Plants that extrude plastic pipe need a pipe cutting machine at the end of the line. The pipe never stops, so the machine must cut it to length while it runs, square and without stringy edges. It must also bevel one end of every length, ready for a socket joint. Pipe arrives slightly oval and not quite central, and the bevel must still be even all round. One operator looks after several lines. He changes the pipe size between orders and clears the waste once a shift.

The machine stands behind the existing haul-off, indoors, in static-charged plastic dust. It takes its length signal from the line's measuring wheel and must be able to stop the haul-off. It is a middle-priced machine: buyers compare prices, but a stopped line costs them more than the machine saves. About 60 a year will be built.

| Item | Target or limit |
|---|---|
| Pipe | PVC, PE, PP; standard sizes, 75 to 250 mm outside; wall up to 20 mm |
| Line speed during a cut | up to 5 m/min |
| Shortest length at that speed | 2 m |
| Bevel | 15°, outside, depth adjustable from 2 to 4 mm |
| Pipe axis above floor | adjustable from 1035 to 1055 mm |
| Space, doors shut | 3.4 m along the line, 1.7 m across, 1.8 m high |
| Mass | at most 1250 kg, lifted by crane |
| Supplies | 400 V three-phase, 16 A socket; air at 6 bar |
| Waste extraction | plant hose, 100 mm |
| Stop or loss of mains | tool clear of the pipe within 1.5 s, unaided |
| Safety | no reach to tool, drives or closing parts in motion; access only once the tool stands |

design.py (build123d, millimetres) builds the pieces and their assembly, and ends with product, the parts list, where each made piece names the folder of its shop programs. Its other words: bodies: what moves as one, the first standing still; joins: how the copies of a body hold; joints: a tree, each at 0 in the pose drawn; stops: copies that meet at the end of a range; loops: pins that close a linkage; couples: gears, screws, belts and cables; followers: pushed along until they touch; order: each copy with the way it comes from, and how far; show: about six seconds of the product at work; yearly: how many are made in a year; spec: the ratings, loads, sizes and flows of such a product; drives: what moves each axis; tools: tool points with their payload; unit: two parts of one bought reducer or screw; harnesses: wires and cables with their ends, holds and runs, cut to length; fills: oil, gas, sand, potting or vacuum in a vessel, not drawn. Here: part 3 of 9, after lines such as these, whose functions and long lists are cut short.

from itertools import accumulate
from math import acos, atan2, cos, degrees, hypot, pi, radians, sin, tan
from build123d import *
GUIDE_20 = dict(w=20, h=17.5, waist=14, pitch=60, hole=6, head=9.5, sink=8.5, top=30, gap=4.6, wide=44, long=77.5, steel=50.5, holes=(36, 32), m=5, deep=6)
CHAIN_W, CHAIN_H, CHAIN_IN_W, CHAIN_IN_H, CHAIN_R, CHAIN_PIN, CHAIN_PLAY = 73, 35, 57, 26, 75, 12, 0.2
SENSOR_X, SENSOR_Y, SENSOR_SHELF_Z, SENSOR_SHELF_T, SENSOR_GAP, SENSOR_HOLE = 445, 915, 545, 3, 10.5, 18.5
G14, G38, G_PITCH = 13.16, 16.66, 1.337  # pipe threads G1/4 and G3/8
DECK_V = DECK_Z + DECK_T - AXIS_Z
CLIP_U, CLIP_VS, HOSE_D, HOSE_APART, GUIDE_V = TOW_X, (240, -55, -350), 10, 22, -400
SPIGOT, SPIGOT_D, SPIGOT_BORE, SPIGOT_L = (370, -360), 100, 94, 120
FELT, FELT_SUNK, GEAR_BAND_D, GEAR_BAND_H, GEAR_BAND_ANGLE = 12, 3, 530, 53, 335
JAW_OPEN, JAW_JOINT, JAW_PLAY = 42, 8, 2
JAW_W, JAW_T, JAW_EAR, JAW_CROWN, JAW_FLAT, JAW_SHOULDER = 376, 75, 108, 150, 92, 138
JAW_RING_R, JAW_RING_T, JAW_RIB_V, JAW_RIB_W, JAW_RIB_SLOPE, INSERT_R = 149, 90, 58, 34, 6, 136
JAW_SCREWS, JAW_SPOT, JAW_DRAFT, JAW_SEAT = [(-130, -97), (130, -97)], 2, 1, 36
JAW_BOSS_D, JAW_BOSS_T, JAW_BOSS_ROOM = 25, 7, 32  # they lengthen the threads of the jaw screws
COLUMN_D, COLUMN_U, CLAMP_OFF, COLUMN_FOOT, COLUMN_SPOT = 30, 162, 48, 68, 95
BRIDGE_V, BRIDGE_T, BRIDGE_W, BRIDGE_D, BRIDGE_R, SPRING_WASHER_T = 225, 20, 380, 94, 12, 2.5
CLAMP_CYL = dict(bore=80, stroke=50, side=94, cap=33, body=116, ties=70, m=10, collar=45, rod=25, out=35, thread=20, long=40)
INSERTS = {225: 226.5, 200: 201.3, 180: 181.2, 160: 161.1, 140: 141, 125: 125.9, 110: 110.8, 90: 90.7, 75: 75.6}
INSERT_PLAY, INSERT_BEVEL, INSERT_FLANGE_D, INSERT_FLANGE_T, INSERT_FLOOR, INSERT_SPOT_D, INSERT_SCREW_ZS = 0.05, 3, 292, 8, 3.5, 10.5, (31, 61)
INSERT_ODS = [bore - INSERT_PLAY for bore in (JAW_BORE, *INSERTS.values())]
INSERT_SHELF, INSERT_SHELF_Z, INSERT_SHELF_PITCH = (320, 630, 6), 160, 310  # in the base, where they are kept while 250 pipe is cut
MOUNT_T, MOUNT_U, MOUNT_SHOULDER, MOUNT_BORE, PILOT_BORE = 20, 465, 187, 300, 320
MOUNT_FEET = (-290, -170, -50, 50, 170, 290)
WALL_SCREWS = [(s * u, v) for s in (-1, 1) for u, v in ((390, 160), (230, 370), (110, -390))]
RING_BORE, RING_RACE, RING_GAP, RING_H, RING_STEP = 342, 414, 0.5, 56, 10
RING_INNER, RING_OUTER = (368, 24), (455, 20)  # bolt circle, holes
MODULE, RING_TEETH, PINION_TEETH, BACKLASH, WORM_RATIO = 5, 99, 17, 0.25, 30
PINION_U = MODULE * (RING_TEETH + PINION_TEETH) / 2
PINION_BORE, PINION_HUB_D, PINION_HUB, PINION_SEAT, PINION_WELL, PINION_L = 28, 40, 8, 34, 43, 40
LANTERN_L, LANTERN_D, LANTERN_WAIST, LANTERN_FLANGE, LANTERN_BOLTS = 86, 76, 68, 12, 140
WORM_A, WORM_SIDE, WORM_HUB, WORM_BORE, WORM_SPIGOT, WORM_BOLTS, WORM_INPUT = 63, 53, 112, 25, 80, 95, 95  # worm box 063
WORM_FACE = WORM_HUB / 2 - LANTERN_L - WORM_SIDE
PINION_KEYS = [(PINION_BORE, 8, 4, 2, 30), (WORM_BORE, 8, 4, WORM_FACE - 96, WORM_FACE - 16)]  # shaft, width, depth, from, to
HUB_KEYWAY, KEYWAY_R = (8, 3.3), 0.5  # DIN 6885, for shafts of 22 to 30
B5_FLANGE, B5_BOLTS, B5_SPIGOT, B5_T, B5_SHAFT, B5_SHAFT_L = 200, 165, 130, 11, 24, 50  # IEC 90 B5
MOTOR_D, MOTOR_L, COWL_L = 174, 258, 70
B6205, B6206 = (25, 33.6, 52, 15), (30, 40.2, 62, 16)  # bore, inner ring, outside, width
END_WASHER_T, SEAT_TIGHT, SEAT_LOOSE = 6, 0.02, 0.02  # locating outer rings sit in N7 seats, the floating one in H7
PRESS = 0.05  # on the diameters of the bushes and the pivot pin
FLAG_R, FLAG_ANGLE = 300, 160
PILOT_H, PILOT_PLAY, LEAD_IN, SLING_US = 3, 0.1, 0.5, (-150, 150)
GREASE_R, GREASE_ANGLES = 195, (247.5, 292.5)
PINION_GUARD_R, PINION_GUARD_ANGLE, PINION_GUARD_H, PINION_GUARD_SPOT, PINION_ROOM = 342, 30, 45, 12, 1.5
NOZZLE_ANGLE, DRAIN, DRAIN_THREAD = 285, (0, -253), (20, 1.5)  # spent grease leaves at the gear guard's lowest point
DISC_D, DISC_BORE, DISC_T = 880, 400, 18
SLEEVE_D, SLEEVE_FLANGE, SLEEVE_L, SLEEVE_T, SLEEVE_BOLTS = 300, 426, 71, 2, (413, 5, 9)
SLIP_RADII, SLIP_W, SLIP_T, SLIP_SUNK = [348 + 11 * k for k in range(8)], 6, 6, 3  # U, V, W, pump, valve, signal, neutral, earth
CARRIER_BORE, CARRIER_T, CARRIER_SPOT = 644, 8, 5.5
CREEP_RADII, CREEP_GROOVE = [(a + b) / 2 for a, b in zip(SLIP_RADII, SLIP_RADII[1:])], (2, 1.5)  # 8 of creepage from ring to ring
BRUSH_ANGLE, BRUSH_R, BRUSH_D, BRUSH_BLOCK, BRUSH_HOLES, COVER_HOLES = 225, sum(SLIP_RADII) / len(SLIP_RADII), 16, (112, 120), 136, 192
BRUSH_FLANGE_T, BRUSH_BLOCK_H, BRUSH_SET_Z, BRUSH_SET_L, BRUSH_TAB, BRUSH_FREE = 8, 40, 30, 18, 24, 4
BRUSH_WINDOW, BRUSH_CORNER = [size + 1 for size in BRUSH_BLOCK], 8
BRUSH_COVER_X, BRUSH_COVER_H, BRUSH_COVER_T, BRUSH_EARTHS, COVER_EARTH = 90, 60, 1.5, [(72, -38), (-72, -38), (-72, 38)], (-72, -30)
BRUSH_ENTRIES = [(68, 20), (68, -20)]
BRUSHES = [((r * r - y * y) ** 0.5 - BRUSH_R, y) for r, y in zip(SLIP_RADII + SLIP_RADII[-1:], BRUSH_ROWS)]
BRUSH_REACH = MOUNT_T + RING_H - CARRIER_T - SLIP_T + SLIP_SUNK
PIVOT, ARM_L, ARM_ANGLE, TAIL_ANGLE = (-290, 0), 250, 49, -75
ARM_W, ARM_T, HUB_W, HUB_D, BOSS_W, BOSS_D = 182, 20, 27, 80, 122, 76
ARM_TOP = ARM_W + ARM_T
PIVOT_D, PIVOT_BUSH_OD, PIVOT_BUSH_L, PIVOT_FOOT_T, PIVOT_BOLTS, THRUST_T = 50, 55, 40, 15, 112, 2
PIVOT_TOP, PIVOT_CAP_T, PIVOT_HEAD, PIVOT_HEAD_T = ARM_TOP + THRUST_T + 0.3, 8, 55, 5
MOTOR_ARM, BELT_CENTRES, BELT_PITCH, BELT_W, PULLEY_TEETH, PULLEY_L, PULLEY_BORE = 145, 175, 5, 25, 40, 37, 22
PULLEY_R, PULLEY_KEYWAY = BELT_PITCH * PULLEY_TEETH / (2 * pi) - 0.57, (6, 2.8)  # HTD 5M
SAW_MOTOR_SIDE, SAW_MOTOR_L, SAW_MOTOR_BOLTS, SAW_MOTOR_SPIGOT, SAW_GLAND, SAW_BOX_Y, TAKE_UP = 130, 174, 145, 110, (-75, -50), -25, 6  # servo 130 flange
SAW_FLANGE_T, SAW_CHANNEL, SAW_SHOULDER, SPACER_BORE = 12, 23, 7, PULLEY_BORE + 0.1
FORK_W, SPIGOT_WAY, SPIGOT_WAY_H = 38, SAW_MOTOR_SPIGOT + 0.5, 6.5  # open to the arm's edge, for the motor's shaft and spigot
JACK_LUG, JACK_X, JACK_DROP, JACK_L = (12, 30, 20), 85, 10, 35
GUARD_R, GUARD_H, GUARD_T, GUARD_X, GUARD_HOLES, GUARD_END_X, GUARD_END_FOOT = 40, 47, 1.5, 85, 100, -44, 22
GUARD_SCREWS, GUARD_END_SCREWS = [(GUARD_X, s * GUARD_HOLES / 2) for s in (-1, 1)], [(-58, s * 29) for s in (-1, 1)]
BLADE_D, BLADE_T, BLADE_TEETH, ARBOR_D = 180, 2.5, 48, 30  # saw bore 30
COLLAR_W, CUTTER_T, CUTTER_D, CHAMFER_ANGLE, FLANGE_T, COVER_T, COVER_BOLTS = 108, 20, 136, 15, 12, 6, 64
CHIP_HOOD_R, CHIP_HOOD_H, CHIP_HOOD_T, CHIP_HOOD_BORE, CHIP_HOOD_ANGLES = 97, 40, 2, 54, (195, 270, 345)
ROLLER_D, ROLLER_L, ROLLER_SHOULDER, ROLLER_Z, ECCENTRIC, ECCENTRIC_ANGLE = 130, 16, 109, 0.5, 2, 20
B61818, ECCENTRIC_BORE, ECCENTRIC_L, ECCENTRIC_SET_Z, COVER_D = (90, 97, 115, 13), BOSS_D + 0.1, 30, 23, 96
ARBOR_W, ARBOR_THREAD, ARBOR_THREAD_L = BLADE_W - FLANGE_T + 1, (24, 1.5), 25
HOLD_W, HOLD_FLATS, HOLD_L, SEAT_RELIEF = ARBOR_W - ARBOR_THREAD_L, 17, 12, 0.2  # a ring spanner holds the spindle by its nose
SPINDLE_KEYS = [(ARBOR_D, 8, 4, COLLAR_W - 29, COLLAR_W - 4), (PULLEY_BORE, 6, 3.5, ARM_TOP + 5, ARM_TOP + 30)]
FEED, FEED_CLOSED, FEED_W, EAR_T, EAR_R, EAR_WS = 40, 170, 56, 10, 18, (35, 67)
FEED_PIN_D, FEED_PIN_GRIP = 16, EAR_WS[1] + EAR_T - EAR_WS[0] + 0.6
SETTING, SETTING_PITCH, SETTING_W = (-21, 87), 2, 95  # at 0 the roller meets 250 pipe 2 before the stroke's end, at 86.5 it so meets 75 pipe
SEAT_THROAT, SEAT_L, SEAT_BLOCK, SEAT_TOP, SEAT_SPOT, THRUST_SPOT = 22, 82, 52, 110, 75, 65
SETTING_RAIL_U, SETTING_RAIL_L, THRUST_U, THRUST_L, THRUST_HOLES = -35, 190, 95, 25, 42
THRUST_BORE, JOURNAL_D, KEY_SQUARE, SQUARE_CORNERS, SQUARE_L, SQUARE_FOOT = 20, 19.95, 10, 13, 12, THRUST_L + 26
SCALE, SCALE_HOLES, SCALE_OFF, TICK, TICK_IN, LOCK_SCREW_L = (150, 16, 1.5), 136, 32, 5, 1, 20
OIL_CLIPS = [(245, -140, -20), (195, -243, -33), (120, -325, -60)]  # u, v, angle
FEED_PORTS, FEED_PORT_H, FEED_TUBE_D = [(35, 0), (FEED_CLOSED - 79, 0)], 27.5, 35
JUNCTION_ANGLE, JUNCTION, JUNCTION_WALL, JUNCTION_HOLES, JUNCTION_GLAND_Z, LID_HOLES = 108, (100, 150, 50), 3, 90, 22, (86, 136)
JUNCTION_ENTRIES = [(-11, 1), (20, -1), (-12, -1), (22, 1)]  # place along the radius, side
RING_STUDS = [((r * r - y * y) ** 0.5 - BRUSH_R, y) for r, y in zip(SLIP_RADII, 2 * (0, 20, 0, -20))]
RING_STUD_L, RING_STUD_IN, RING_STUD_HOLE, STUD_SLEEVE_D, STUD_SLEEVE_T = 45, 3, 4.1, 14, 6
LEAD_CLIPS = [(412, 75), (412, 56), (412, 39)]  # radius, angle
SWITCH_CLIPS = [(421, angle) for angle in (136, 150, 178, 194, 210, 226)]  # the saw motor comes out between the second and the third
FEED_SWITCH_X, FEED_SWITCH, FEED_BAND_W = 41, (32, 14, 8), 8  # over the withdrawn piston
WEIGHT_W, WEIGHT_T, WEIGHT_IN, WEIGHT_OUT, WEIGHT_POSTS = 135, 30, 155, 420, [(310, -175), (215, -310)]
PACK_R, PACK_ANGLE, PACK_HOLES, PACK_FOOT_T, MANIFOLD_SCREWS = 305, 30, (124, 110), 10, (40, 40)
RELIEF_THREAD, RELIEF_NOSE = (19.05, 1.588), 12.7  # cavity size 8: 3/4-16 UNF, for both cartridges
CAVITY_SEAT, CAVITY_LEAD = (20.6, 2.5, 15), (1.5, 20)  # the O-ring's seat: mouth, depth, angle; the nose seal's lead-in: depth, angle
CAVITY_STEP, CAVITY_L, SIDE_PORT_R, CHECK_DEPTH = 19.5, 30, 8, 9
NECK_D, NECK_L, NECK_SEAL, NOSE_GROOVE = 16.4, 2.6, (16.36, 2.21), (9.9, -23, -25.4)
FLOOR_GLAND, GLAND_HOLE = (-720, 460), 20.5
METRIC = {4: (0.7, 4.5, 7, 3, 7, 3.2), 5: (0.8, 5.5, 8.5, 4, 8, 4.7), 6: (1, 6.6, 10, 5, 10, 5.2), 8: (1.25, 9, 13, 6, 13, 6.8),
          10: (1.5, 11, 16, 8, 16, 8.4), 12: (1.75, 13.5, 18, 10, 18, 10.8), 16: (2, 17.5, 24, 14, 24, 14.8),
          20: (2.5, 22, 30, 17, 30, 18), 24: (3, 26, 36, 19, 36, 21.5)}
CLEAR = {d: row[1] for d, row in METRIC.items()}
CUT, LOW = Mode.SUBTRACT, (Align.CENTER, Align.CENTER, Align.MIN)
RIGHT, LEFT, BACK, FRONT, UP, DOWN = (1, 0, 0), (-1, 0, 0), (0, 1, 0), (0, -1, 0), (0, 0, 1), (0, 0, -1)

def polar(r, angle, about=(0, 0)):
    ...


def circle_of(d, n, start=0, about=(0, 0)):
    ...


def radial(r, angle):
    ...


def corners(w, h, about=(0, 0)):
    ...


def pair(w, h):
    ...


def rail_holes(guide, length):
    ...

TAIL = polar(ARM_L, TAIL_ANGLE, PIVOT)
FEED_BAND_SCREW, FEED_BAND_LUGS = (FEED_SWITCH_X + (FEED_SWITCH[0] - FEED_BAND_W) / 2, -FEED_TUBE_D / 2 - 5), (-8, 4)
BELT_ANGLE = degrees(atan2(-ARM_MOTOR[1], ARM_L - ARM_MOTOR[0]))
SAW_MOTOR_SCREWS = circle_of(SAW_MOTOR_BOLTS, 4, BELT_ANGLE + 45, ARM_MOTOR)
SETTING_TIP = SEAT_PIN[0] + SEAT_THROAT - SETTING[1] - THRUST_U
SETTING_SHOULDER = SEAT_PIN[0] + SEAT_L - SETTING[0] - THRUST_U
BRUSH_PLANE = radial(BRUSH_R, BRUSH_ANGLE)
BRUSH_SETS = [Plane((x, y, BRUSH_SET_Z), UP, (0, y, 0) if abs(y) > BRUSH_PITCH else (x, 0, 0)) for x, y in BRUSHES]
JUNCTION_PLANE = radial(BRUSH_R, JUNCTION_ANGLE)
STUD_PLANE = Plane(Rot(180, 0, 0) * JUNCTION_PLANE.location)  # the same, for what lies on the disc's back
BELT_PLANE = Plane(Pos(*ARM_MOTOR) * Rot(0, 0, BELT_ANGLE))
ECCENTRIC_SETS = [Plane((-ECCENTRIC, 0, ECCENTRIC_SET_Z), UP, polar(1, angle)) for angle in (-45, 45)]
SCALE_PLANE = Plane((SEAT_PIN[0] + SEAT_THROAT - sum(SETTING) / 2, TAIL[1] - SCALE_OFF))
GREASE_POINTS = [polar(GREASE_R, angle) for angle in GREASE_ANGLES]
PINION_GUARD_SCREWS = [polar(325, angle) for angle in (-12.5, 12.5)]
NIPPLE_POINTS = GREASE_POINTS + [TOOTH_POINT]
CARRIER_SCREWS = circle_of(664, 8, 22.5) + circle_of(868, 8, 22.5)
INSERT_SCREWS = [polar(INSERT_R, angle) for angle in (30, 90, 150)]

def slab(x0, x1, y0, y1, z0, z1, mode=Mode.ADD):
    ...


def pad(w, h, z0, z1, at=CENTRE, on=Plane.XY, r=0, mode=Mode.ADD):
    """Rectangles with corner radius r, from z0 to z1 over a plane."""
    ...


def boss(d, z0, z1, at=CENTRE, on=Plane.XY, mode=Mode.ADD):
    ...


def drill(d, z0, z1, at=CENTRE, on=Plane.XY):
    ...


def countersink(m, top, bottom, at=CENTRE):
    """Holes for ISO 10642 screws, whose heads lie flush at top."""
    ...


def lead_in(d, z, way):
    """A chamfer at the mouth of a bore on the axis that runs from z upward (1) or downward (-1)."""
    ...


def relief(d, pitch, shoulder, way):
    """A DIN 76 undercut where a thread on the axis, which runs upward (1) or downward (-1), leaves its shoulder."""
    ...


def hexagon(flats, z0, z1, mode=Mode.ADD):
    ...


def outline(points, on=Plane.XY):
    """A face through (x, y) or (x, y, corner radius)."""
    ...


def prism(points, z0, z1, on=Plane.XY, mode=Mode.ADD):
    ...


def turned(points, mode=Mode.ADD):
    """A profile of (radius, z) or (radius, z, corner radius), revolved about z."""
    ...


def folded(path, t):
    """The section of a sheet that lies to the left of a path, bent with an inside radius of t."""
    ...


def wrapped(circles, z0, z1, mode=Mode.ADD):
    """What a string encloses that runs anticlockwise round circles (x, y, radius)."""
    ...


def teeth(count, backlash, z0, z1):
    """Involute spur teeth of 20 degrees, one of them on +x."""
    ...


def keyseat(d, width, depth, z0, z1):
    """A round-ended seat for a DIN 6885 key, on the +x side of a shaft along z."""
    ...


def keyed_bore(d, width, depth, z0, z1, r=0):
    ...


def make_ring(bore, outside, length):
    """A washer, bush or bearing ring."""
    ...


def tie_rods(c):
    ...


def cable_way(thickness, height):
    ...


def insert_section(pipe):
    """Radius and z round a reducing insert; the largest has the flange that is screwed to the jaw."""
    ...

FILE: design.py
def make_insert(pipe):
    with BuildPart() as insert:  # one screw in its crown holds it in the next larger one
        k = list(INSERTS).index(pipe)
        own, inner = ([(0, INSERT_SCREW_ZS[j % 2])] for j in (k, k + 1))
        turned(insert_section(pipe))
        slab(-JAW_W, JAW_W, -JAW_W, JAW_JOINT, 0, JAW_W, CUT)
        if k == 0:
            drill(CLEAR[8], JAW_RING_T, JAW_RING_T + INSERT_FLANGE_T, INSERT_SCREWS)
        else:
            drill(CLEAR[5], -JAW_CROWN, 0, own, Plane.XZ)
            drill(INSERT_SPOT_D, INSERT_FLOOR - INSERT_ODS[k] / 2, 0, own, Plane.XZ)
        if pipe > min(INSERTS):
            drill(5, -JAW_CROWN, 0, inner, Plane.XZ)
    return insert.part


def make_insert_shelf():
    with BuildPart() as shelf:  # the four nests are screwed to it in pairs, by their own screws
        width, length, t = INSERT_SHELF
        pad(width, length, 0, t)
        for middle in pair(0, INSERT_SHELF_PITCH):
            drill(240, 0, t, [middle])
            drill(8, 0, t, circle_of(2 * INSERT_R, 6, 30, middle))
    return shelf.part


def make_column():
    with BuildPart() as column:
        length = COLUMN_FOOT + BRIDGE_V
        boss(COLUMN_D - 0.04, 0, length)
        chamfer(column.edges().filter_by(GeomType.CIRCLE), 1)
        drill(12, 0, 30)
        drill(12, length - 30, length)
    return column.part


def make_bridge():
    with BuildPart() as bridge:
        x, y = BRIDGE_W / 2, BRIDGE_D / 2
        prism([(-x, -y, 4), (x, -y, 4), (x, y, BRIDGE_R), (-x, y, BRIDGE_R)], 0, BRIDGE_T)
        drill(CLAMP_CYL["collar"] + 0.2, 0, BRIDGE_T)
        drill(CLEAR[10], 0, BRIDGE_T, tie_rods(CLAMP_CYL))
        drill(CLEAR[12], 0, BRIDGE_T, pair(2 * COLUMN_U, 0))
    return bridge.part


# ======== Orbit drive
def make_mounting_plate():
    with BuildPart() as plate:
        side = [(MOUNT_U, DECK_V), (MOUNT_U, MOUNT_SHOULDER), (MOUNT_SHOULDER, MOUNT_U)]
        prism(side + [(-u, v) for u, v in side[::-1]], 0, MOUNT_T)
        boss(RING_BORE - PILOT_PLAY, MOUNT_T, MOUNT_T + PILOT_H)  # centres the slewing ring
        drill(PILOT_BORE, MOUNT_T, MOUNT_T + PILOT_H)
        drill(MOUNT_BORE, 0, MOUNT_T)
        drill(JAW_BOSS_ROOM, 0, JAW_BOSS_T + 1, JAW_SCREWS)
        drill(6, 0, MOUNT_T, NIPPLE_POINTS + PINION_GUARD_SCREWS)
        drill(DRAIN_THREAD[0], 0, MOUNT_T, [DRAIN])
        drill(12, -MOUNT_U, 28 - MOUNT_U, [(u, MOUNT_T / 2) for u in SLING_US], Plane.XZ)  # for eye bolts, then for the chip chamber
        drill(12, 0, MOUNT_T, circle_of(*RING_INNER))
        drill(LANTERN_D, 0, MOUNT_T, [(PINION_U, 0)])
        drill(8, 0, MOUNT_T, circle_of(LANTERN_BOLTS, 4, 0, (PINION_U, 0)))
        drill(10, 0, MOUNT_T, WALL_SCREWS)
        drill(SPIGOT_BORE, 0, MOUNT_T, [SPIGOT])
        drill(SENSOR_HOLE, 0, MOUNT_T, [polar(FLAG_R, FLAG_ANGLE)])
        pad(*BRUSH_WINDOW, 0, MOUNT_T, on=BRUSH_PLANE, r=BRUSH_CORNER, mode=CUT)
        drill(6, 0, MOUNT_T, pair(0, BRUSH_HOLES), BRUSH_PLANE)
        drill(10, -DECK_V - 28, -DECK_V, [(u, MOUNT_T / 2) for u in MOUNT_FEET], Plane.XZ)
        cable_way(MOUNT_T, DECK_V + CHAIN_H)
    return plate.part


def make_slewing_inner():
    with BuildPart() as ring:
        boss(RING_RACE - RING_GAP, 0, RING_H - RING_STEP)
        drill(RING_BORE, 0, RING_H)
        drill(14, 0, RING_H, circle_of(*RING_INNER))
        drill(5, 0, RING_H / 2 + 3, GREASE_POINTS)
        for angle in GREASE_ANGLES:  # grease ways to the race
            drill(4, GREASE_R, RING_RACE / 2, [(0, RING_H / 2)], Plane.YZ.rotated((0, 0, angle)))
    return ring.part


def make_slewing_outer():
    with BuildPart() as ring:
        teeth(RING_TEETH, 0, RING_STEP, RING_H)
        drill(RING_RACE + RING_GAP, 0, RING_H)
        drill(12, RING_H - 20, RING_H, circle_of(*RING_OUTER))
    return ring.part


def make_pinion():
    with BuildPart() as pinion:
        teeth(PINION_TEETH, BACKLASH, PINION_HUB, PINION_L)
        hub = PINION_HUB_D / 2
        turned([(0, 0), (hub, 0), (hub, PINION_HUB, 0.5), (hub + 2, PINION_HUB), (hub + 2, PINION_SEAT), (0, PINION_SEAT)])
        keyed_bore(PINION_BORE, *HUB_KEYWAY, 0, PINION_L, KEYWAY_R)  # keyed hub 28
        turned([(0, PINION_SEAT), (PINION_WELL / 2, PINION_SEAT, 1), (PINION_WELL / 2, PINION_L), (0, PINION_L)], CUT)
    return pinion.part


def make_pinion_shaft():
    with BuildPart() as shaft:  # z = 0 is the mounting plate's front face
        end, tip = WORM_FACE - WORM_HUB + 1, PINION_SEAT - 1
        boss(WORM_BORE - 0.02, end, WORM_FACE)  # keyed shaft 25
        boss(36, WORM_FACE, -B6206[3])
        boss(B6206[0] + 0.01, -B6206[3], -0.5)  # shaft seat 6206
        boss(PINION_BORE - 0.02, -0.5, tip)
        rims = shaft.edges().filter_by(GeomType.CIRCLE).sort_by(Axis.Z)
        chamfer([rims[0], rims[-1]], 1)
        for seat in PINION_KEYS:
            keyseat(*seat)
        drill(8, tip - 20, tip)
        drill(8, end, end + 20)
    return shaft.part


def make_pinion_housing():
    with BuildPart() as housing:  # z = 0 is the mounting plate's front face
        boss(LANTERN_WAIST, -LANTERN_L, 0)
        boss(LANTERN_D - 0.04, -MOUNT_T, 0)
        boss(LANTERN_BOLTS + 20, -MOUNT_T - LANTERN_FLANGE, -MOUNT_T)
        boss(WORM_BOLTS + 20, -LANTERN_L, LANTERN_FLANGE - LANTERN_L)
        drill(56, -LANTERN_L, 0)
        drill(B6206[2] - SEAT_TIGHT, -B6206[3] - 0.5, 0)  # housing seat 6206
        lead_in(B6206[2] - SEAT_TIGHT, 0, -1)
        drill(WORM_SPIGOT + 0.05, -LANTERN_L, 3.5 - LANTERN_L)  # worm box 063 drive
        drill(CLEAR[8], -MOUNT_T - LANTERN_FLANGE, -MOUNT_T, circle_of(LANTERN_BOLTS, 4))
        drill(CLEAR[8], -LANTERN_L, LANTERN_FLANGE - LANTERN_L, circle_of(WORM_BOLTS, 4, 45))
    return housing.part


def make_pinion_guard():
    with BuildPart() as guard:  # an insulating cap over the pinion; it laps both ends of the gear guard, bedded in sealant
        inside, room = GEAR_BAND_D / 2, MODULE * (PINION_TEETH + 2) + 2 * PINION_ROOM
        section = [(inside, 0), (PINION_GUARD_R, 0), (PINION_GUARD_R, PINION_GUARD_H), (inside, PINION_GUARD_H)]
        revolve(outline(section, Plane.XZ.rotated((0, 0, -PINION_GUARD_ANGLE / 2))), Axis.Z, PINION_GUARD_ANGLE)
        with BuildSketch():
            with Locations((PINION_U / 2, 0)):
                SlotCenterToCenter(PINION_U, room)
        extrude(amount=PINION_L + PINION_ROOM, mode=CUT)
        drill(CLEAR[6], 0, PINION_GUARD_H, PINION_GUARD_SCREWS)
        drill(20, PINION_GUARD_SPOT, PINION_GUARD_H, PINION_GUARD_SCREWS)
    return guard.part


def make_grease_cup():
    with BuildPart() as cup:  # it is emptied when the teeth are greased
        boss(DRAIN_THREAD[0], -12, 0)
        hexagon(24, 0, 22)
        turned([(0, 22), (20, 22, 4), (20, 85, 4), (0, 85)])
        drill(15, -12, 24)
        drill(36, 24, 83)
    return cup.part


def make_end_washer():
    with BuildPart() as washer:
        boss(36, 0, END_WASHER_T)
        countersink(8, END_WASHER_T, 0)
    return washer.part


def make_gearbox_case():
    with BuildPart() as case:  # the output runs along z, the worm along y, the motor stands at +y
        worm = [(WORM_A, 0)]
        slab(-72, 102, -72, 72, -31, 31)
        pad(8, 144, -51, 51, [(-68, 0), (98, 0)])  # feet
        drill(8.5, -72, 102, corners(100, 85), Plane.YZ)
        boss(84, -WORM_SIDE, WORM_SIDE)
        boss(20, -WORM_SIDE, WORM_SIDE, circle_of(WORM_BOLTS, 4, 45))
        boss(WORM_SPIGOT, -WORM_SIDE - 3, WORM_SIDE + 3)
        boss(50, -WORM_INPUT, -70, worm, Plane.XZ)
        boss(B5_FLANGE, -WORM_INPUT, 10 - WORM_INPUT, worm, Plane.XZ)
        drill(B5_SPIGOT, -WORM_INPUT, 5 - WORM_INPUT, worm, Plane.XZ)
        drill(36.2, -WORM_INPUT, 66, worm, Plane.XZ)
        drill(42.2, 13.9 - WORM_INPUT, 22.1 - WORM_INPUT, worm, Plane.XZ)
        drill(CLEAR[10], -WORM_INPUT, 10 - WORM_INPUT, circle_of(B5_BOLTS, 4, 45, worm[0]), Plane.XZ)
        drill(40.2, -WORM_HUB, WORM_HUB)
        drill(92, -15, 15)
        for s in (-1, 1):
            drill(8, s * WORM_SIDE, s * (WORM_SIDE - 14), circle_of(WORM_BOLTS, 4, 45))
    return case.part


def make_gearbox_output():
    with BuildPart() as shaft:
        boss(40, -WORM_HUB / 2, WORM_HUB / 2)
        boss(89.5, -14.9, 14.9)  # worm wheel
        keyed_bore(WORM_BORE, 8, 3.3, -WORM_HUB, WORM_HUB)
    return shaft.part


def make_gearbox_worm():
    with BuildPart() as worm:  # z = 0 is the motor's flange
        boss(36, 6, WORM_INPUT + 65.8)
        boss(42, 14, 22)  # thrust collar
        keyed_bore(B5_SHAFT, 8, 3.3, 0, B5_SHAFT_L + 1)
    return worm.part


def make_orbit_motor_case():
    with BuildPart() as case:
        with BuildSketch(Plane.XY.offset(-44)):
            Circle(MOTOR_D / 2 - 10)
            with PolarLocations(MOTOR_D / 2 - 8, 24):
                Rectangle(16, 3)  # fins
        extrude(amount=44 + COWL_L - MOTOR_L)
        boss(MOTOR_D - 8, -64, -44)
        boss(137, -44, 0)
        boss(B5_FLANGE, -B5_T, 0)
        boss(B5_SPIGOT, 0, 3.5)
        pad(98, 98, -134, -70, [(0, -105)], Plane.XZ, 6)  # terminal box
        boss(23, -56, -34, [(0, 117)])  # its gland
        drill(12, -B5_T, 0, circle_of(B5_BOLTS, 4, 45))
        turned([(0, -MOTOR_L), (MOTOR_D / 2 + 1, -MOTOR_L, 9), (MOTOR_D / 2 + 1, COWL_L - MOTOR_L), (0, COWL_L - MOTOR_L)])
        for r in (25, 40, 55):  # the cowl's grille
            turned([(r, -MOTOR_L), (r + 8, -MOTOR_L), (r + 8, 3 - MOTOR_L), (r, 3 - MOTOR_L)], CUT)
        drill(B5_SHAFT + 0.2, -150.1, 4)
        drill(80.6, -140.1, -59.9)
    return case.part


def make_orbit_motor_shaft():
    with BuildPart() as shaft:
        boss(B5_SHAFT, -150, B5_SHAFT_L)
        boss(80, -140, -60)  # rotor
        slab(0, B5_SHAFT / 2 + 3, -4, 4, 7, 47)  # key
    return shaft.part


# ======== Rotor
def make_disc():
    with BuildPart() as disc:
        boss(DISC_D, -DISC_T, 0)
        boss(RING_RACE + RING_GAP - PILOT_PLAY, -DISC_T - PILOT_H, 0)  # centres it in the toothed ring
        drill(DISC_BORE, -DISC_T - PILOT_H, 0)
        drill(PIVOT_HEAD, -PIVOT_HEAD_T, 0, [PIVOT])
        countersink(12, 0, -DISC_T, circle_of(*RING_OUTER))
        drill(4, -DISC_T, 0, CARRIER_SCREWS)
        drill(4, -14, 0, circle_of(*SLEEVE_BOLTS))
        drill(4, -14, 0, pair(SCALE_HOLES, 0), SCALE_PLANE)
        drill(5, -DISC_T, 0, [(SETTING_RAIL_U + u, TAIL[1]) for u, _ in rail_holes(GUIDE_20, SETTING_RAIL_L)])
        drill(12, -DISC_T, 0, [polar(FLAG_R, FLAG_ANGLE)])
        drill(8, -DISC_T, 0, corners(*PACK_HOLES), radial(PACK_R, PACK_ANGLE))
        drill(10, -DISC_T, 0, circle_of(PIVOT_BOLTS, 4, 45, PIVOT) + [(THRUST_U + THRUST_L / 2, TAIL[1] + v) for _, v in pair(0, THRUST_HOLES)])
        drill(12, -DISC_T, 0, WEIGHT_POSTS)
        drill(5, -DISC_T, 0, [clip[:2] for clip in OIL_CLIPS] + [polar(*clip) for clip in LEAD_CLIPS + SWITCH_CLIPS])
        drill(5, -DISC_T, 0, pair(0, JUNCTION_HOLES), JUNCTION_PLANE)
        drill(STUD_SLEEVE_D, -DISC_T, 0, RING_STUDS, JUNCTION_PLANE)
    return disc.part


def make_dust_sleeve():
    return make_ring(SLEEVE_D - 2 * SLEEVE_T, SLEEVE_D, SLEEVE_L + SLEEVE_T)


def make_sleeve_flange():
    with BuildPart() as flange:
        boss(SLEEVE_FLANGE, 0, SLEEVE_T)
        drill(SLEEVE_D, 0, SLEEVE_T)
        drill(CLEAR[4], 0, SLEEVE_T, circle_of(*SLEEVE_BOLTS))
    return flange.part


def make_ring_carrier():
    with BuildPart() as carrier:
        boss(DISC_D, 0, CARRIER_T)
        drill(CARRIER_BORE, 0, CARRIER_T)
        for r, width, depth in [(r, SLIP_W, SLIP_SUNK) for r in SLIP_RADII] + [(r, *CREEP_GROOVE) for r in CREEP_RADII]:
            turned([(r + i * width / 2, CARRIER_T - j * depth) for i, j in ((-1, 0), (-1, 1), (1, 1), (1, 0))], CUT)
        drill(CLEAR[4], 0, CARRIER_T, CARRIER_SCREWS)
        drill(8.5, CARRIER_SPOT, CARRIER_T, CARRIER_SCREWS)
        drill(CLEAR[4], -CARRIER_T, 0, RING_STUDS, STUD_PLANE)
    return carrier.part

def make_slip_ring(k):
    with BuildPart() as ring:  # 0.1 of glue lies on each flank
        boss(2 * SLIP_RADII[k] + SLIP_W - 0.2, 0, SLIP_T)
        drill(2 * SLIP_RADII[k] - SLIP_W + 0.2, 0, SLIP_T)
        drill(RING_STUD_HOLE, -RING_STUD_IN, 0, [RING_STUDS[k]], STUD_PLANE)
        with Locations(STUD_PLANE.from_local_coords((*RING_STUDS[k], -RING_STUD_IN))):
            Cone(RING_STUD_HOLE / 2, 0, 0.3 * RING_STUD_HOLE, align=LOW, mode=CUT)
    return ring.part


def make_stud_sleeve():
    with BuildPart() as sleeve:
        boss(STUD_SLEEVE_D - 0.1, 0.5 - DISC_T, 0)
        boss(STUD_SLEEVE_D + 2, 0, STUD_SLEEVE_T)
        drill(4.2, -DISC_T, STUD_SLEEVE_T)
    return sleeve.part


def make_brush_block():
    with BuildPart() as block:  # z = 0 is the mounting plate's rear face
        pad(*BRUSH_BLOCK, 0, BRUSH_BLOCK_H, r=BRUSH_CORNER)
        pad(BRUSH_BLOCK[0], BRUSH_HOLES + 16, -BRUSH_FLANGE_T, 0, r=BRUSH_CORNER)
        drill(BRUSH_D, -BRUSH_FLANGE_T, BRUSH_BLOCK_H, BRUSHES)
        for on in BRUSH_SETS:  # a set screw holds each cartridge
            drill(4, 0, BRUSH_SET_L, on=on)
            drill(CLEAR[4], BRUSH_SET_L, BRUSH_BLOCK[0] / 2, on=on)
        drill(CLEAR[6], -BRUSH_FLANGE_T, 0, pair(0, BRUSH_HOLES))
    return block.part


def make_brush_holder():
    with BuildPart() as holder:
        boss(BRUSH_D - 0.04, -BRUSH_FLANGE_T, BRUSH_REACH - BRUSH_FREE)
        boss(19, -16, -BRUSH_FLANGE_T)  # cap, with the spring behind it
        pad(0.8, 6.3, -BRUSH_TAB, -16)  # tab
        pad(6.1, 10.1, BRUSH_REACH - 25, BRUSH_REACH, mode=CUT)
    return holder.part


def make_brush():
    with BuildPart() as carbon:
        pad(6, 10, BRUSH_REACH - 25, BRUSH_REACH)
    return carbon.part


def make_brush_cover():
    with BuildPart() as cover:
        x, y, top, t = BRUSH_COVER_X, COVER_HOLES / 2 - 13, BRUSH_COVER_H, BRUSH_COVER_T
        prism(folded([(y + 22, t), (y, t), (y, top), (-y, top), (-y, t), (-y - 22, t)], t), 2 * t - x, x - 2 * t, Plane.YZ)
        prism(folded([(x, 0), (x, top), (-x, top), (-x, 0)], t), 2 * t - y, y - 2 * t, Plane.XZ)
        drill(CLEAR[5], 0, t, pair(0, COVER_HOLES))
        drill(GLAND_HOLE, top - t, top, BRUSH_ENTRIES)
    return cover.part


def make_pivot_foot():
    with BuildPart() as foot:
        boss(PIVOT_BOLTS + 28, 0, PIVOT_FOOT_T)
        boss(HUB_D, 0, HUB_W - THRUST_T)
        drill(PIVOT_D, 0, HUB_W)
        drill(PIVOT_HEAD + 1, 0, PIVOT_HEAD_T)
        lead_in(PIVOT_D, PIVOT_HEAD_T, 1)
        countersink(10, PIVOT_FOOT_T, 0, circle_of(PIVOT_BOLTS, 4, 45))
    return foot.part


def make_pivot_pin():
    with BuildPart() as pin:
        boss(PIVOT_HEAD - 0.05, 1 - PIVOT_HEAD_T, PIVOT_HEAD_T)  # its head locates the foot on the disc
        boss(PIVOT_D + PRESS, 0, HUB_W - THRUST_T - 1)
        boss(PIVOT_D - 0.05, 0, PIVOT_TOP)
        chamfer(pin.edges().sort_by(Axis.Z)[-1], 1)
        drill(12, PIVOT_TOP - 30, PIVOT_TOP)
    return pin.part


def make_thrust_washer():
    return make_ring(PIVOT_D + 0.2, HUB_D - 4, THRUST_T)


def make_pivot_cap():
    return make_ring(CLEAR[12], HUB_D - 4, PIVOT_CAP_T)


def make_arm_plate():
    with BuildPart() as plate:  # the pivot is the origin, the spindle lies on +x
        wrapped([(0, 0, 56), (ARM_L, 0, 54), *[(*at, 18) for at in SAW_MOTOR_SCREWS[:2]]], 0, ARM_T)
        drill(HUB_D, 0, ARM_T)
        drill(BOSS_D, 0, ARM_T, [(ARM_L, 0)])
        drill(5, 0, ARM_T, GUARD_SCREWS + GUARD_END_SCREWS, BELT_PLANE)
        for width, depth in ((FORK_W, ARM_T), (SPIGOT_WAY, SPIGOT_WAY_H)):  # the motor slides out with its pulley on, and leaves by the door
            with BuildSketch(BELT_PLANE):
                with Locations(((TAKE_UP - SAW_MOTOR_SIDE) / 2, 0)):
                    SlotCenterToCenter(SAW_MOTOR_SIDE, width)
            extrude(amount=depth, mode=CUT)
        with BuildSketch():  # slots that tension the belt
            with Locations(*SAW_MOTOR_SCREWS):
                SlotCenterToCenter(TAKE_UP, CLEAR[8], BELT_ANGLE)
        extrude(amount=ARM_T, mode=CUT)
    return plate.part


def make_jack_lug():
    with BuildPart() as lug:  # its screw pushes the motor along the slots
        pad(*JACK_LUG[:2], -JACK_LUG[2], 0)
        drill(8, -JACK_LUG[0], JACK_LUG[0], [(0, -JACK_DROP)], Plane.YZ)
    return lug.part


def make_belt_guard():
    with BuildPart() as guard:  # the motor's shaft is z, the spindle lies on +x; it slides off lengthwise, away from the guard end
        r, top, t, toe = GUARD_R, GUARD_H, GUARD_T, GUARD_HOLES / 2 + 8
        prism(folded([(toe, t), (r, t), (r, top), (-r, top), (-r, t), (-toe, t)], t), GUARD_END_X + 1, BELT_CENTRES + r - 2 * t, Plane.YZ)
        pad(BELT_CENTRES, 2 * toe, 0, 3 * t, pair(BELT_CENTRES + 30, 0), Plane((GUARD_X, 0)), mode=CUT)
        prism(folded([(BELT_CENTRES + r, 3 * t), (BELT_CENTRES + r, top), (0, top)], t), 2 * t - r, r - 2 * t, Plane.XZ)
        drill(CLEAR[5], 0, t, GUARD_SCREWS)
    return guard.part


def make_guard_end():
    with BuildPart() as wall:  # an angle, screwed across the arm's fork
        prism(folded([(GUARD_END_X - GUARD_END_FOOT, 0), (GUARD_END_X, 0), (GUARD_END_X, GUARD_H)], GUARD_T), -GUARD_R, GUARD_R, Plane.XZ)
        drill(CLEAR[5], 0, GUARD_T, GUARD_END_SCREWS)
    return wall.part


def make_arm_hub():
    with BuildPart() as hub:  # bored on the welded arm, parallel to the spindle's seats
        boss(HUB_D, 0, ARM_TOP - HUB_W)
        drill(PIVOT_BUSH_OD, 0, ARM_TOP - HUB_W)
        lead_in(PIVOT_BUSH_OD, 0, 1)
        lead_in(PIVOT_BUSH_OD, ARM_TOP - HUB_W, -1)
    return hub.part


def make_spindle_housing():
    with BuildPart() as housing:  # its seats are bored on the welded, stress-relieved arm
        length = ARM_TOP - BOSS_W
        boss(BOSS_D, 0, length)
        drill(46, 0, length)
        drill(B6205[2] - SEAT_TIGHT, 0, B6205[3])  # housing seat 6205, which locates the spindle
        drill(B6205[2] + SEAT_LOOSE, length - B6205[3] - 0.5, length)  # this ring slides, and stays clear of its shoulder
        lead_in(B6205[2] - SEAT_TIGHT, 0, 1)
        lead_in(B6205[2] + SEAT_LOOSE, length, -1)
        drill(5, 0, 14, circle_of(COVER_BOLTS, 4, 45))
    return housing.part


def make_tail_lever():
    with BuildPart() as lever:
        wrapped([(0, 0, 52), (ARM_L, 0, 20)], 0, EAR_T)
        drill(HUB_D, 0, EAR_T)
        drill(FEED_PIN_D, 0, EAR_T, [(ARM_L, 0)])
    return lever.part


def make_spindle():
    with BuildPart() as spindle:  # z is w
        nose, tip, seat = ARBOR_W, ARM_TOP + PULLEY_L - 2, B6205[3] + 3
        boss(ARBOR_THREAD[0], HOLD_W, nose)  # right-handed: the cut tightens the nut
        boss(ARBOR_D - 0.02, nose, COLLAR_W)  # saw arbor 30
        boss(52, COLLAR_W, BOSS_W - COVER_T - 2)
        boss(32, COLLAR_W, BOSS_W)
        boss(B6205[0] + 0.01, BOSS_W, BOSS_W + seat)  # shaft seat 6205
        boss(B6205[0] - SEAT_RELIEF, BOSS_W, ARM_TOP - seat)
        boss(B6205[0] + 0.01, ARM_TOP - seat, ARM_TOP - 0.5)  # shaft seat 6205
        boss(PULLEY_BORE - 0.02, BOSS_W, tip)
        rims = spindle.edges().filter_by(GeomType.CIRCLE).sort_by(Axis.Z)
        chamfer([rims[0], rims[-1]], 1)
        hexagon(HOLD_FLATS, HOLD_W - HOLD_L, HOLD_W)
        relief(*ARBOR_THREAD, nose, -1)
        for key in SPINDLE_KEYS:
            keyseat(*key)
        drill(8, tip - 20, tip)
    return spindle.part


def make_bearing_spacer():
    return make_ring(B6205[0] + 0.2, 32, ARM_TOP - BOSS_W - 2 * B6205[3])


CHIP_HOOD_SCREWS = [polar(COVER_BOLTS / 2, angle) for angle in CHIP_HOOD_ANGLES]


def make_bearing_cover():
    with BuildPart() as cover:
        boss(COVER_D, 0, COVER_T)  # it also keeps the roller's sleeve and bearing on
        drill(33, 0, COVER_T)
        drill(45, 0, 1)
        countersink(5, COVER_T, 0, circle_of(COVER_BOLTS, 4, 45))
        drill(4, 0, COVER_T, CHIP_HOOD_SCREWS)
    return cover.part


def make_roller_sleeve():
    with BuildPart() as sleeve:  # z is the roller's axis; the sleeve is turned on the spindle housing, and two set screws hold it
        boss(B61818[0] + SEAT_TIGHT, 0, ECCENTRIC_L)  # seat for a 61818
        chamfer(sleeve.edges().sort_by(Axis.Z)[0], LEAD_IN)
        boss(COVER_D, ROLLER_Z + B61818[3], ECCENTRIC_L)
        drill(ECCENTRIC_BORE, 0, ECCENTRIC_L, [(-ECCENTRIC, 0)])
        for on in ECCENTRIC_SETS:
            drill(8, BOSS_D / 4, COVER_D, on=on)
    return sleeve.part


def make_copy_roller():
    with BuildPart() as roller:
        boss(ROLLER_D, 0, ROLLER_L)
        chamfer(roller.edges().filter_by(GeomType.CIRCLE), 1)
        drill(ROLLER_SHOULDER, 0, ROLLER_L)
        drill(B61818[2] - PRESS, 0, B61818[3])  # seat for a 61818
        lead_in(B61818[2] - PRESS, 0, 1)
    return roller.part


def half_ring(bore, z0, z1):
    revolve(outline([(bore / 2, z0), (CHIP_HOOD_R, z0), (CHIP_HOOD_R, z1), (bore / 2, z1)], Plane.XZ), -Axis.Z, 180)


def make_chip_hood_plate():
    with BuildPart() as plate:
        half_ring(CHIP_HOOD_BORE, 0, CHIP_HOOD_T)
        drill(CLEAR[4], 0, CHIP_HOOD_T, CHIP_HOOD_SCREWS)
    return plate.part


def make_chip_hood_rim():
    with BuildPart() as rim:  # it covers the half of the blade that faces away from the pipe
        half_ring(2 * (CHIP_HOOD_R - CHIP_HOOD_T), CHIP_HOOD_T, CHIP_HOOD_H)
    return rim.part


def make_blade():
    with BuildPart() as blade:
        r, step = BLADE_D / 2, 360 / BLADE_TEETH
        prism([polar(r - depth, step * (k + f)) for k in range(BLADE_TEETH) for depth, f in ((7, 0.08), (0, 0), (2, 0.4), (7, 0.65))], 0, BLADE_T)
        keyed_bore(ARBOR_D, *HUB_KEYWAY, 0, BLADE_T)
    return blade.part


def make_chamfer_cutter():
    with BuildPart() as cutter:
        r = CUTTER_D / 2
        turned([(0, 0), (r, 0), (r - CUTTER_T * tan(radians(CHAMFER_ANGLE)), CUTTER_T), (0, CUTTER_T)])
        with BuildSketch():
            with PolarLocations(r, 16):
                Polygon((-14, 0), (-1, -22), (2, 0), align=None)  # flutes
        extrude(amount=CUTTER_T, mode=CUT)
        keyed_bore(ARBOR_D, *HUB_KEYWAY, 0, CUTTER_T)
    return cutter.part


def make_blade_flange():
    with BuildPart() as flange:
        turned([(0, 0), (35, 0), (35, -5), (24, -FLANGE_T), (0, -FLANGE_T)])
        keyed_bore(ARBOR_D, *HUB_KEYWAY, -FLANGE_T, 0)
    return flange.part


def make_pulley(flanged):
    with BuildPart() as pulley:  # the belt slides on and off over the plain one
        flange = 2 * flanged
        boss(2 * PULLEY_R, 5, PULLEY_L)
        drill(3.2, 5 + flange, PULLEY_L - flange, circle_of(2 * PULLEY_R - 1, PULLEY_TEETH))
        boss(32, 0, 5)
        for z in (5, PULLEY_L - flange) if flanged else ():
            boss(2 * PULLEY_R + 8, z, z + flange)
        keyed_bore(PULLEY_BORE, *PULLEY_KEYWAY, 0, PULLEY_L)
    return pulley.part


def make_belt():
    with BuildPart() as belt:
        wrapped([(0, 0, PULLEY_R + 1.75), (BELT_CENTRES, 0, PULLEY_R + 1.75)], 0, BELT_W)
        wrapped([(0, 0, PULLEY_R), (BELT_CENTRES, 0, PULLEY_R)], 0, BELT_W, CUT)
        boss(3, 0, BELT_W, [(x, s * (PULLEY_R - 0.5)) for x in range(15, BELT_CENTRES - 10, BELT_PITCH) for s in (-1, 1)])
    return belt.part


def make_saw_motor_case():
    with BuildPart() as case:
        channels = corners(SAW_MOTOR_SIDE - SAW_CHANNEL, SAW_MOTOR_SIDE - SAW_CHANNEL)
        pad(SAW_MOTOR_SIDE, SAW_MOTOR_SIDE, -SAW_FLANGE_T, 0, r=20)
        pad(SAW_MOTOR_SIDE, SAW_MOTOR_SIDE, -SAW_MOTOR_L, -SAW_FLANGE_T, r=36)
        pad(4, 10, 15 - SAW_MOTOR_L, -28, [(x, s * SAW_MOTOR_SIDE / 2) for x in range(-24, 25, 8) for s in (-1, 1)], mode=CUT)  # fins
        box = Plane.XZ.offset(-SAW_BOX_Y)
        pad(30, 55, -25, 25, [(SAW_GLAND[0] + 5, SAW_GLAND[1])], box)  # terminal box
        boss(18, -43, -25, [SAW_GLAND], box)  # its gland
        drill(HOSE_D, -43, -22, [SAW_GLAND], box)
        pad(16, 49, -22, 22, [SAW_GLAND], box, mode=CUT)
        boss(SAW_MOTOR_SPIGOT, 0, 6)
        pad(SAW_CHANNEL, SAW_CHANNEL, -SAW_MOTOR_L, -SAW_FLANGE_T, channels, mode=CUT)  # room for the nuts
        drill(CLEAR[8], -SAW_FLANGE_T, 0, circle_of(SAW_MOTOR_BOLTS, 4, 45))
        drill(28.2, -140.1, 6)
        drill(61, -120.1, -39.9)
    return case.part


def make_saw_motor_shaft():
    with BuildPart() as shaft:
        tip = ARM_T + PULLEY_L - 2
        boss(28, -140, SAW_SHOULDER)
        boss(60, -120, -40)  # rotor
        boss(PULLEY_BORE, SAW_SHOULDER, tip)
        slab(0, PULLEY_BORE / 2 + 2.5, -3, 3, ARM_T + 5, ARM_T + 30)  # key
        drill(8, tip - 20, tip)
    return shaft.part


def make_pulley_spacer():
    with BuildPart() as spacer:  # between the motor shaft's shoulder and its pulley; it passes over the key
        boss(34, 0, ARM_T - SAW_SHOULDER)
        keyed_bore(SPACER_BORE, *PULLEY_KEYWAY, 0, ARM_T)
    return spacer.part


def make_feed_barrel():
    with BuildPart() as barrel:  # the rear pin is z, the rod points to +x
        front = FEED_CLOSED - 32
        boss(32, -10, 10)
        slab(0, 20, -13, 13, -10, 10)
        boss(FEED_TUBE_D, 20, front, on=Plane.YZ)
        boss(21, -FEED_PORT_H, 0, FEED_PORTS, Plane.XZ)
        drill(G14, -FEED_PORT_H, 12 - FEED_PORT_H, FEED_PORTS, Plane.XZ)
        drill(4, -16, 0, FEED_PORTS, Plane.XZ)
        drill(25, 31, 51 + FEED, on=Plane.YZ)
        drill(16.1, 31, front, on=Plane.YZ)
        drill(16.05, -10, 10)
    return barrel.part


def make_feed_rod():
    with BuildPart() as rod:
        boss(24.9, 31, 51, on=Plane.YZ)
        boss(16, 31, FEED_CLOSED - 18, on=Plane.YZ)
        slab(FEED_CLOSED - 20, FEED_CLOSED, -13, 13, -10, 10)
        boss(32, -10, 10, [(FEED_CLOSED, 0)])
        drill(16.05, -10, 10, [(FEED_CLOSED, 0)])
    return rod.part


def make_feed_switch():
    with BuildPart() as switch:  # it closes when the blade is withdrawn, at every setting; its lead leaves toward +y
        (length, width, height), tube = FEED_SWITCH, FEED_TUBE_D / 2
        front = FEED_SWITCH_X + length / 2
        pad(length, width, -tube - height, -tube, [(FEED_SWITCH_X, 0)], r=2)
        boss(FEED_TUBE_D + 2, front - FEED_BAND_W, front, on=Plane.YZ)  # band, drawn shut by a screw across its slit
        pad(FEED_BAND_W, 12, *FEED_BAND_LUGS, [FEED_BAND_SCREW])
        pad(FEED_BAND_W, 16, -1, 1, [FEED_BAND_SCREW], mode=CUT)
        drill(CLEAR[4], 0, FEED_BAND_LUGS[1], [FEED_BAND_SCREW])
        drill(4, FEED_BAND_LUGS[0], 0, [FEED_BAND_SCREW])
        drill(FEED_TUBE_D, front - FEED_BAND_W, front, on=Plane.YZ)
    return switch.part


def make_feed_pin():
    with BuildPart() as pin:
        boss(22, 0, 4)
        boss(FEED_PIN_D - 0.04, -FEED_PIN_GRIP, 0)
        boss(12, -FEED_PIN_GRIP - 1.35, 0)  # groove for a DIN 6799 clip
        boss(FEED_PIN_D - 0.04, -FEED_PIN_GRIP - 4, -FEED_PIN_GRIP - 1.35)
        chamfer(pin.edges().sort_by(Axis.Z)[0], LEAD_IN)
    return pin.part


def make_cylinder_seat():
    with BuildPart() as seat:  # the pin is z, which is w
        floor, screws = GUIDE_20["top"], corners(*GUIDE_20["holes"], (SEAT_BLOCK, 0))
        slab(SEAT_THROAT, SEAT_L, -25, 25, floor, SEAT_TOP)
        for w in EAR_WS:
            slab(0, SEAT_THROAT, -EAR_R, EAR_R, w, w + EAR_T)
            boss(2 * EAR_R, w, w + EAR_T)
        drill(FEED_PIN_D, floor, SEAT_TOP)
        drill(CLEAR[5], floor, SEAT_TOP, screws)
        drill(9.5, SEAT_SPOT, SEAT_TOP, screws)
        drill(16, SEAT_THROAT, SEAT_L, [(0, SETTING_W)], Plane.YZ)
    return seat.part


def make_setting_screw():
    with BuildPart() as screw:  # z = 0 is the collar's thrust face
        boss(16, SETTING_TIP, SETTING_SHOULDER)
        boss(28, SETTING_SHOULDER, 0)
        boss(JOURNAL_D, 0, THRUST_L + 0.1)
        boss(16, THRUST_L, SQUARE_FOOT)
        boss(SQUARE_CORNERS, SQUARE_FOOT, SQUARE_FOOT + SQUARE_L)
        pad(KEY_SQUARE, KEY_SQUARE, SQUARE_FOOT, SQUARE_FOOT + SQUARE_L, circle_of(2 * KEY_SQUARE, 4), r=0.5, mode=CUT)  # four flats for the key
        chamfer(screw.edges().sort_by(Axis.Z)[0], 1.5)
        relief(16, SETTING_PITCH, SETTING_SHOULDER, -1)
        relief(16, SETTING_PITCH, THRUST_L + 0.1, 1)
        drill(8, SETTING_TIP, SETTING_TIP + 16)
    return screw.part


def make_thrust_block():
    with BuildPart() as block:
        pad(THRUST_L, 65, 0, SETTING_W + 20)
        drill(THRUST_BORE, -THRUST_L, THRUST_L, [(0, SETTING_W)], Plane.YZ)
        drill(CLEAR[10], 0, SETTING_W + 20, pair(0, THRUST_HOLES))
        drill(17, THRUST_SPOT, SETTING_W + 20, pair(0, THRUST_HOLES))
        drill(8, SETTING_W, SETTING_W + 20)
    return block.part


def scale_ticks():
    """Place and length of each tick; the cylinder seat's edge is the pointer."""
    return [(TICK * k, 5 if k % 2 else 8) for k in range(-11, 12)]


def make_setting_scale():
    with BuildPart() as scale:
        length, width, t = SCALE
        pad(length, width, 0, t, r=2)
        drill(CLEAR[4], 0, t, pair(SCALE_HOLES, 0))
        for x, tick in scale_ticks():
            pad(0.2, tick, t - 0.3, t, [(x, (width - tick) / 2 - TICK_IN)], mode=CUT)
    return scale.part


def make_junction_box():
    with BuildPart() as box:  # it stands over the slip rings' studs
        (w, h, depth), wall = JUNCTION, JUNCTION_WALL
        pad(w, h, 0, depth, r=6)
        pad(w - 2 * wall, h - 2 * wall, wall, depth, r=3, mode=CUT)
        pad(w - 2 * wall, 64, 0, wall, mode=CUT)
        boss(11, 0, depth, corners(*LID_HOLES))
        drill(4, depth - 12, depth, corners(*LID_HOLES))
        drill(CLEAR[5], 0, wall, pair(0, JUNCTION_HOLES))
        for x, side in JUNCTION_ENTRIES:
            drill(GLAND_HOLE, -side * h / 2, -side * (h / 2 - wall), [(x, JUNCTION_GLAND_Z)], Plane.XZ)
    return box.part


def make_junction_lid():
    with BuildPart() as lid:
        pad(*JUNCTION[:2], 0, JUNCTION_WALL, r=6)
        drill(CLEAR[4], 0, JUNCTION_WALL, corners(*LID_HOLES))
    return lid.part


def make_weight_post():
    with BuildPart() as post:
        hexagon(35, 0, WEIGHT_W)
        boss(12, 1 - DISC_T, 0)
        chamfer(post.edges().sort_by(Axis.Z)[0], 1)
        relief(12, METRIC[12][0], 0, -1)
        drill(12, WEIGHT_W - 28, WEIGHT_W)
    return post.part


def make_counterweight():
    with BuildPart() as weight:
        with BuildSketch():
            with BuildLine():
                ThreePointArc(*[polar(WEIGHT_IN, a) for a in (-62, -30, -5)])
                Polyline(polar(WEIGHT_IN, -5), polar(WEIGHT_IN + 25, 9), polar(WEIGHT_OUT, -22))
                ThreePointArc(*[polar(WEIGHT_OUT, a) for a in (-22, -40, -62)])
                Line(polar(WEIGHT_OUT, -62), polar(WEIGHT_IN, -62))
            make_face()
        extrude(amount=WEIGHT_T, dir=UP)
        drill(CLEAR[12], 0, WEIGHT_T, WEIGHT_POSTS)
    return weight.part


# ======== Feed pack
# The tank is full and shut by a diaphragm, so it works upside down. The pump gives 0.45 cm3 x 1370 rpm = 0.6 l/min, up to the relief valve's 30 bar:
# 20 mm/s and 1470 N on the 25 piston. P leads through a check to the accumulator and the valve, A sinks the blade, B withdraws it, T returns to the tank.
# The throttle meters 0.26 l/min out of B, whatever the load: a plunge of 15 mm/s. Without current the valve springs to P-B, and the accumulator
# (40 cm3, filled to 15 bar: 19 cm3 of oil) gives the 12 cm3 that withdraw the blade, with 450 N at the least, in 0.8 s through the orifice in A.
def make_pack_foot():
    with BuildPart() as foot:
        pad(PACK_HOLES[0] + 24, PACK_HOLES[1] + 24, 0, PACK_FOOT_T, r=10)
        drill(CLEAR[8], 0, PACK_FOOT_T, corners(*PACK_HOLES))
        countersink(8, 0, PACK_FOOT_T, corners(*MANIFOLD_SCREWS))
    return foot.part


def cartridge_cavity():
    """Size 08, two ways, with its mouth on z = 0."""
    (mouth, seat, slope), (lead, taper), bore, nose = CAVITY_SEAT, CAVITY_LEAD, RELIEF_THREAD[0] / 2, RELIEF_NOSE / 2
    with BuildPart(mode=Mode.PRIVATE) as cavity:
        turned([(0, 0), (mouth / 2, 0), (mouth / 2 - seat * tan(radians(slope)), -seat), (bore, -NECK_L), (bore, -CAVITY_STEP),
                (nose + lead * tan(radians(taper)), -CAVITY_STEP), (nose, -CAVITY_STEP - lead), (nose, -CAVITY_L), (0, -CAVITY_L)])
    return cavity.part
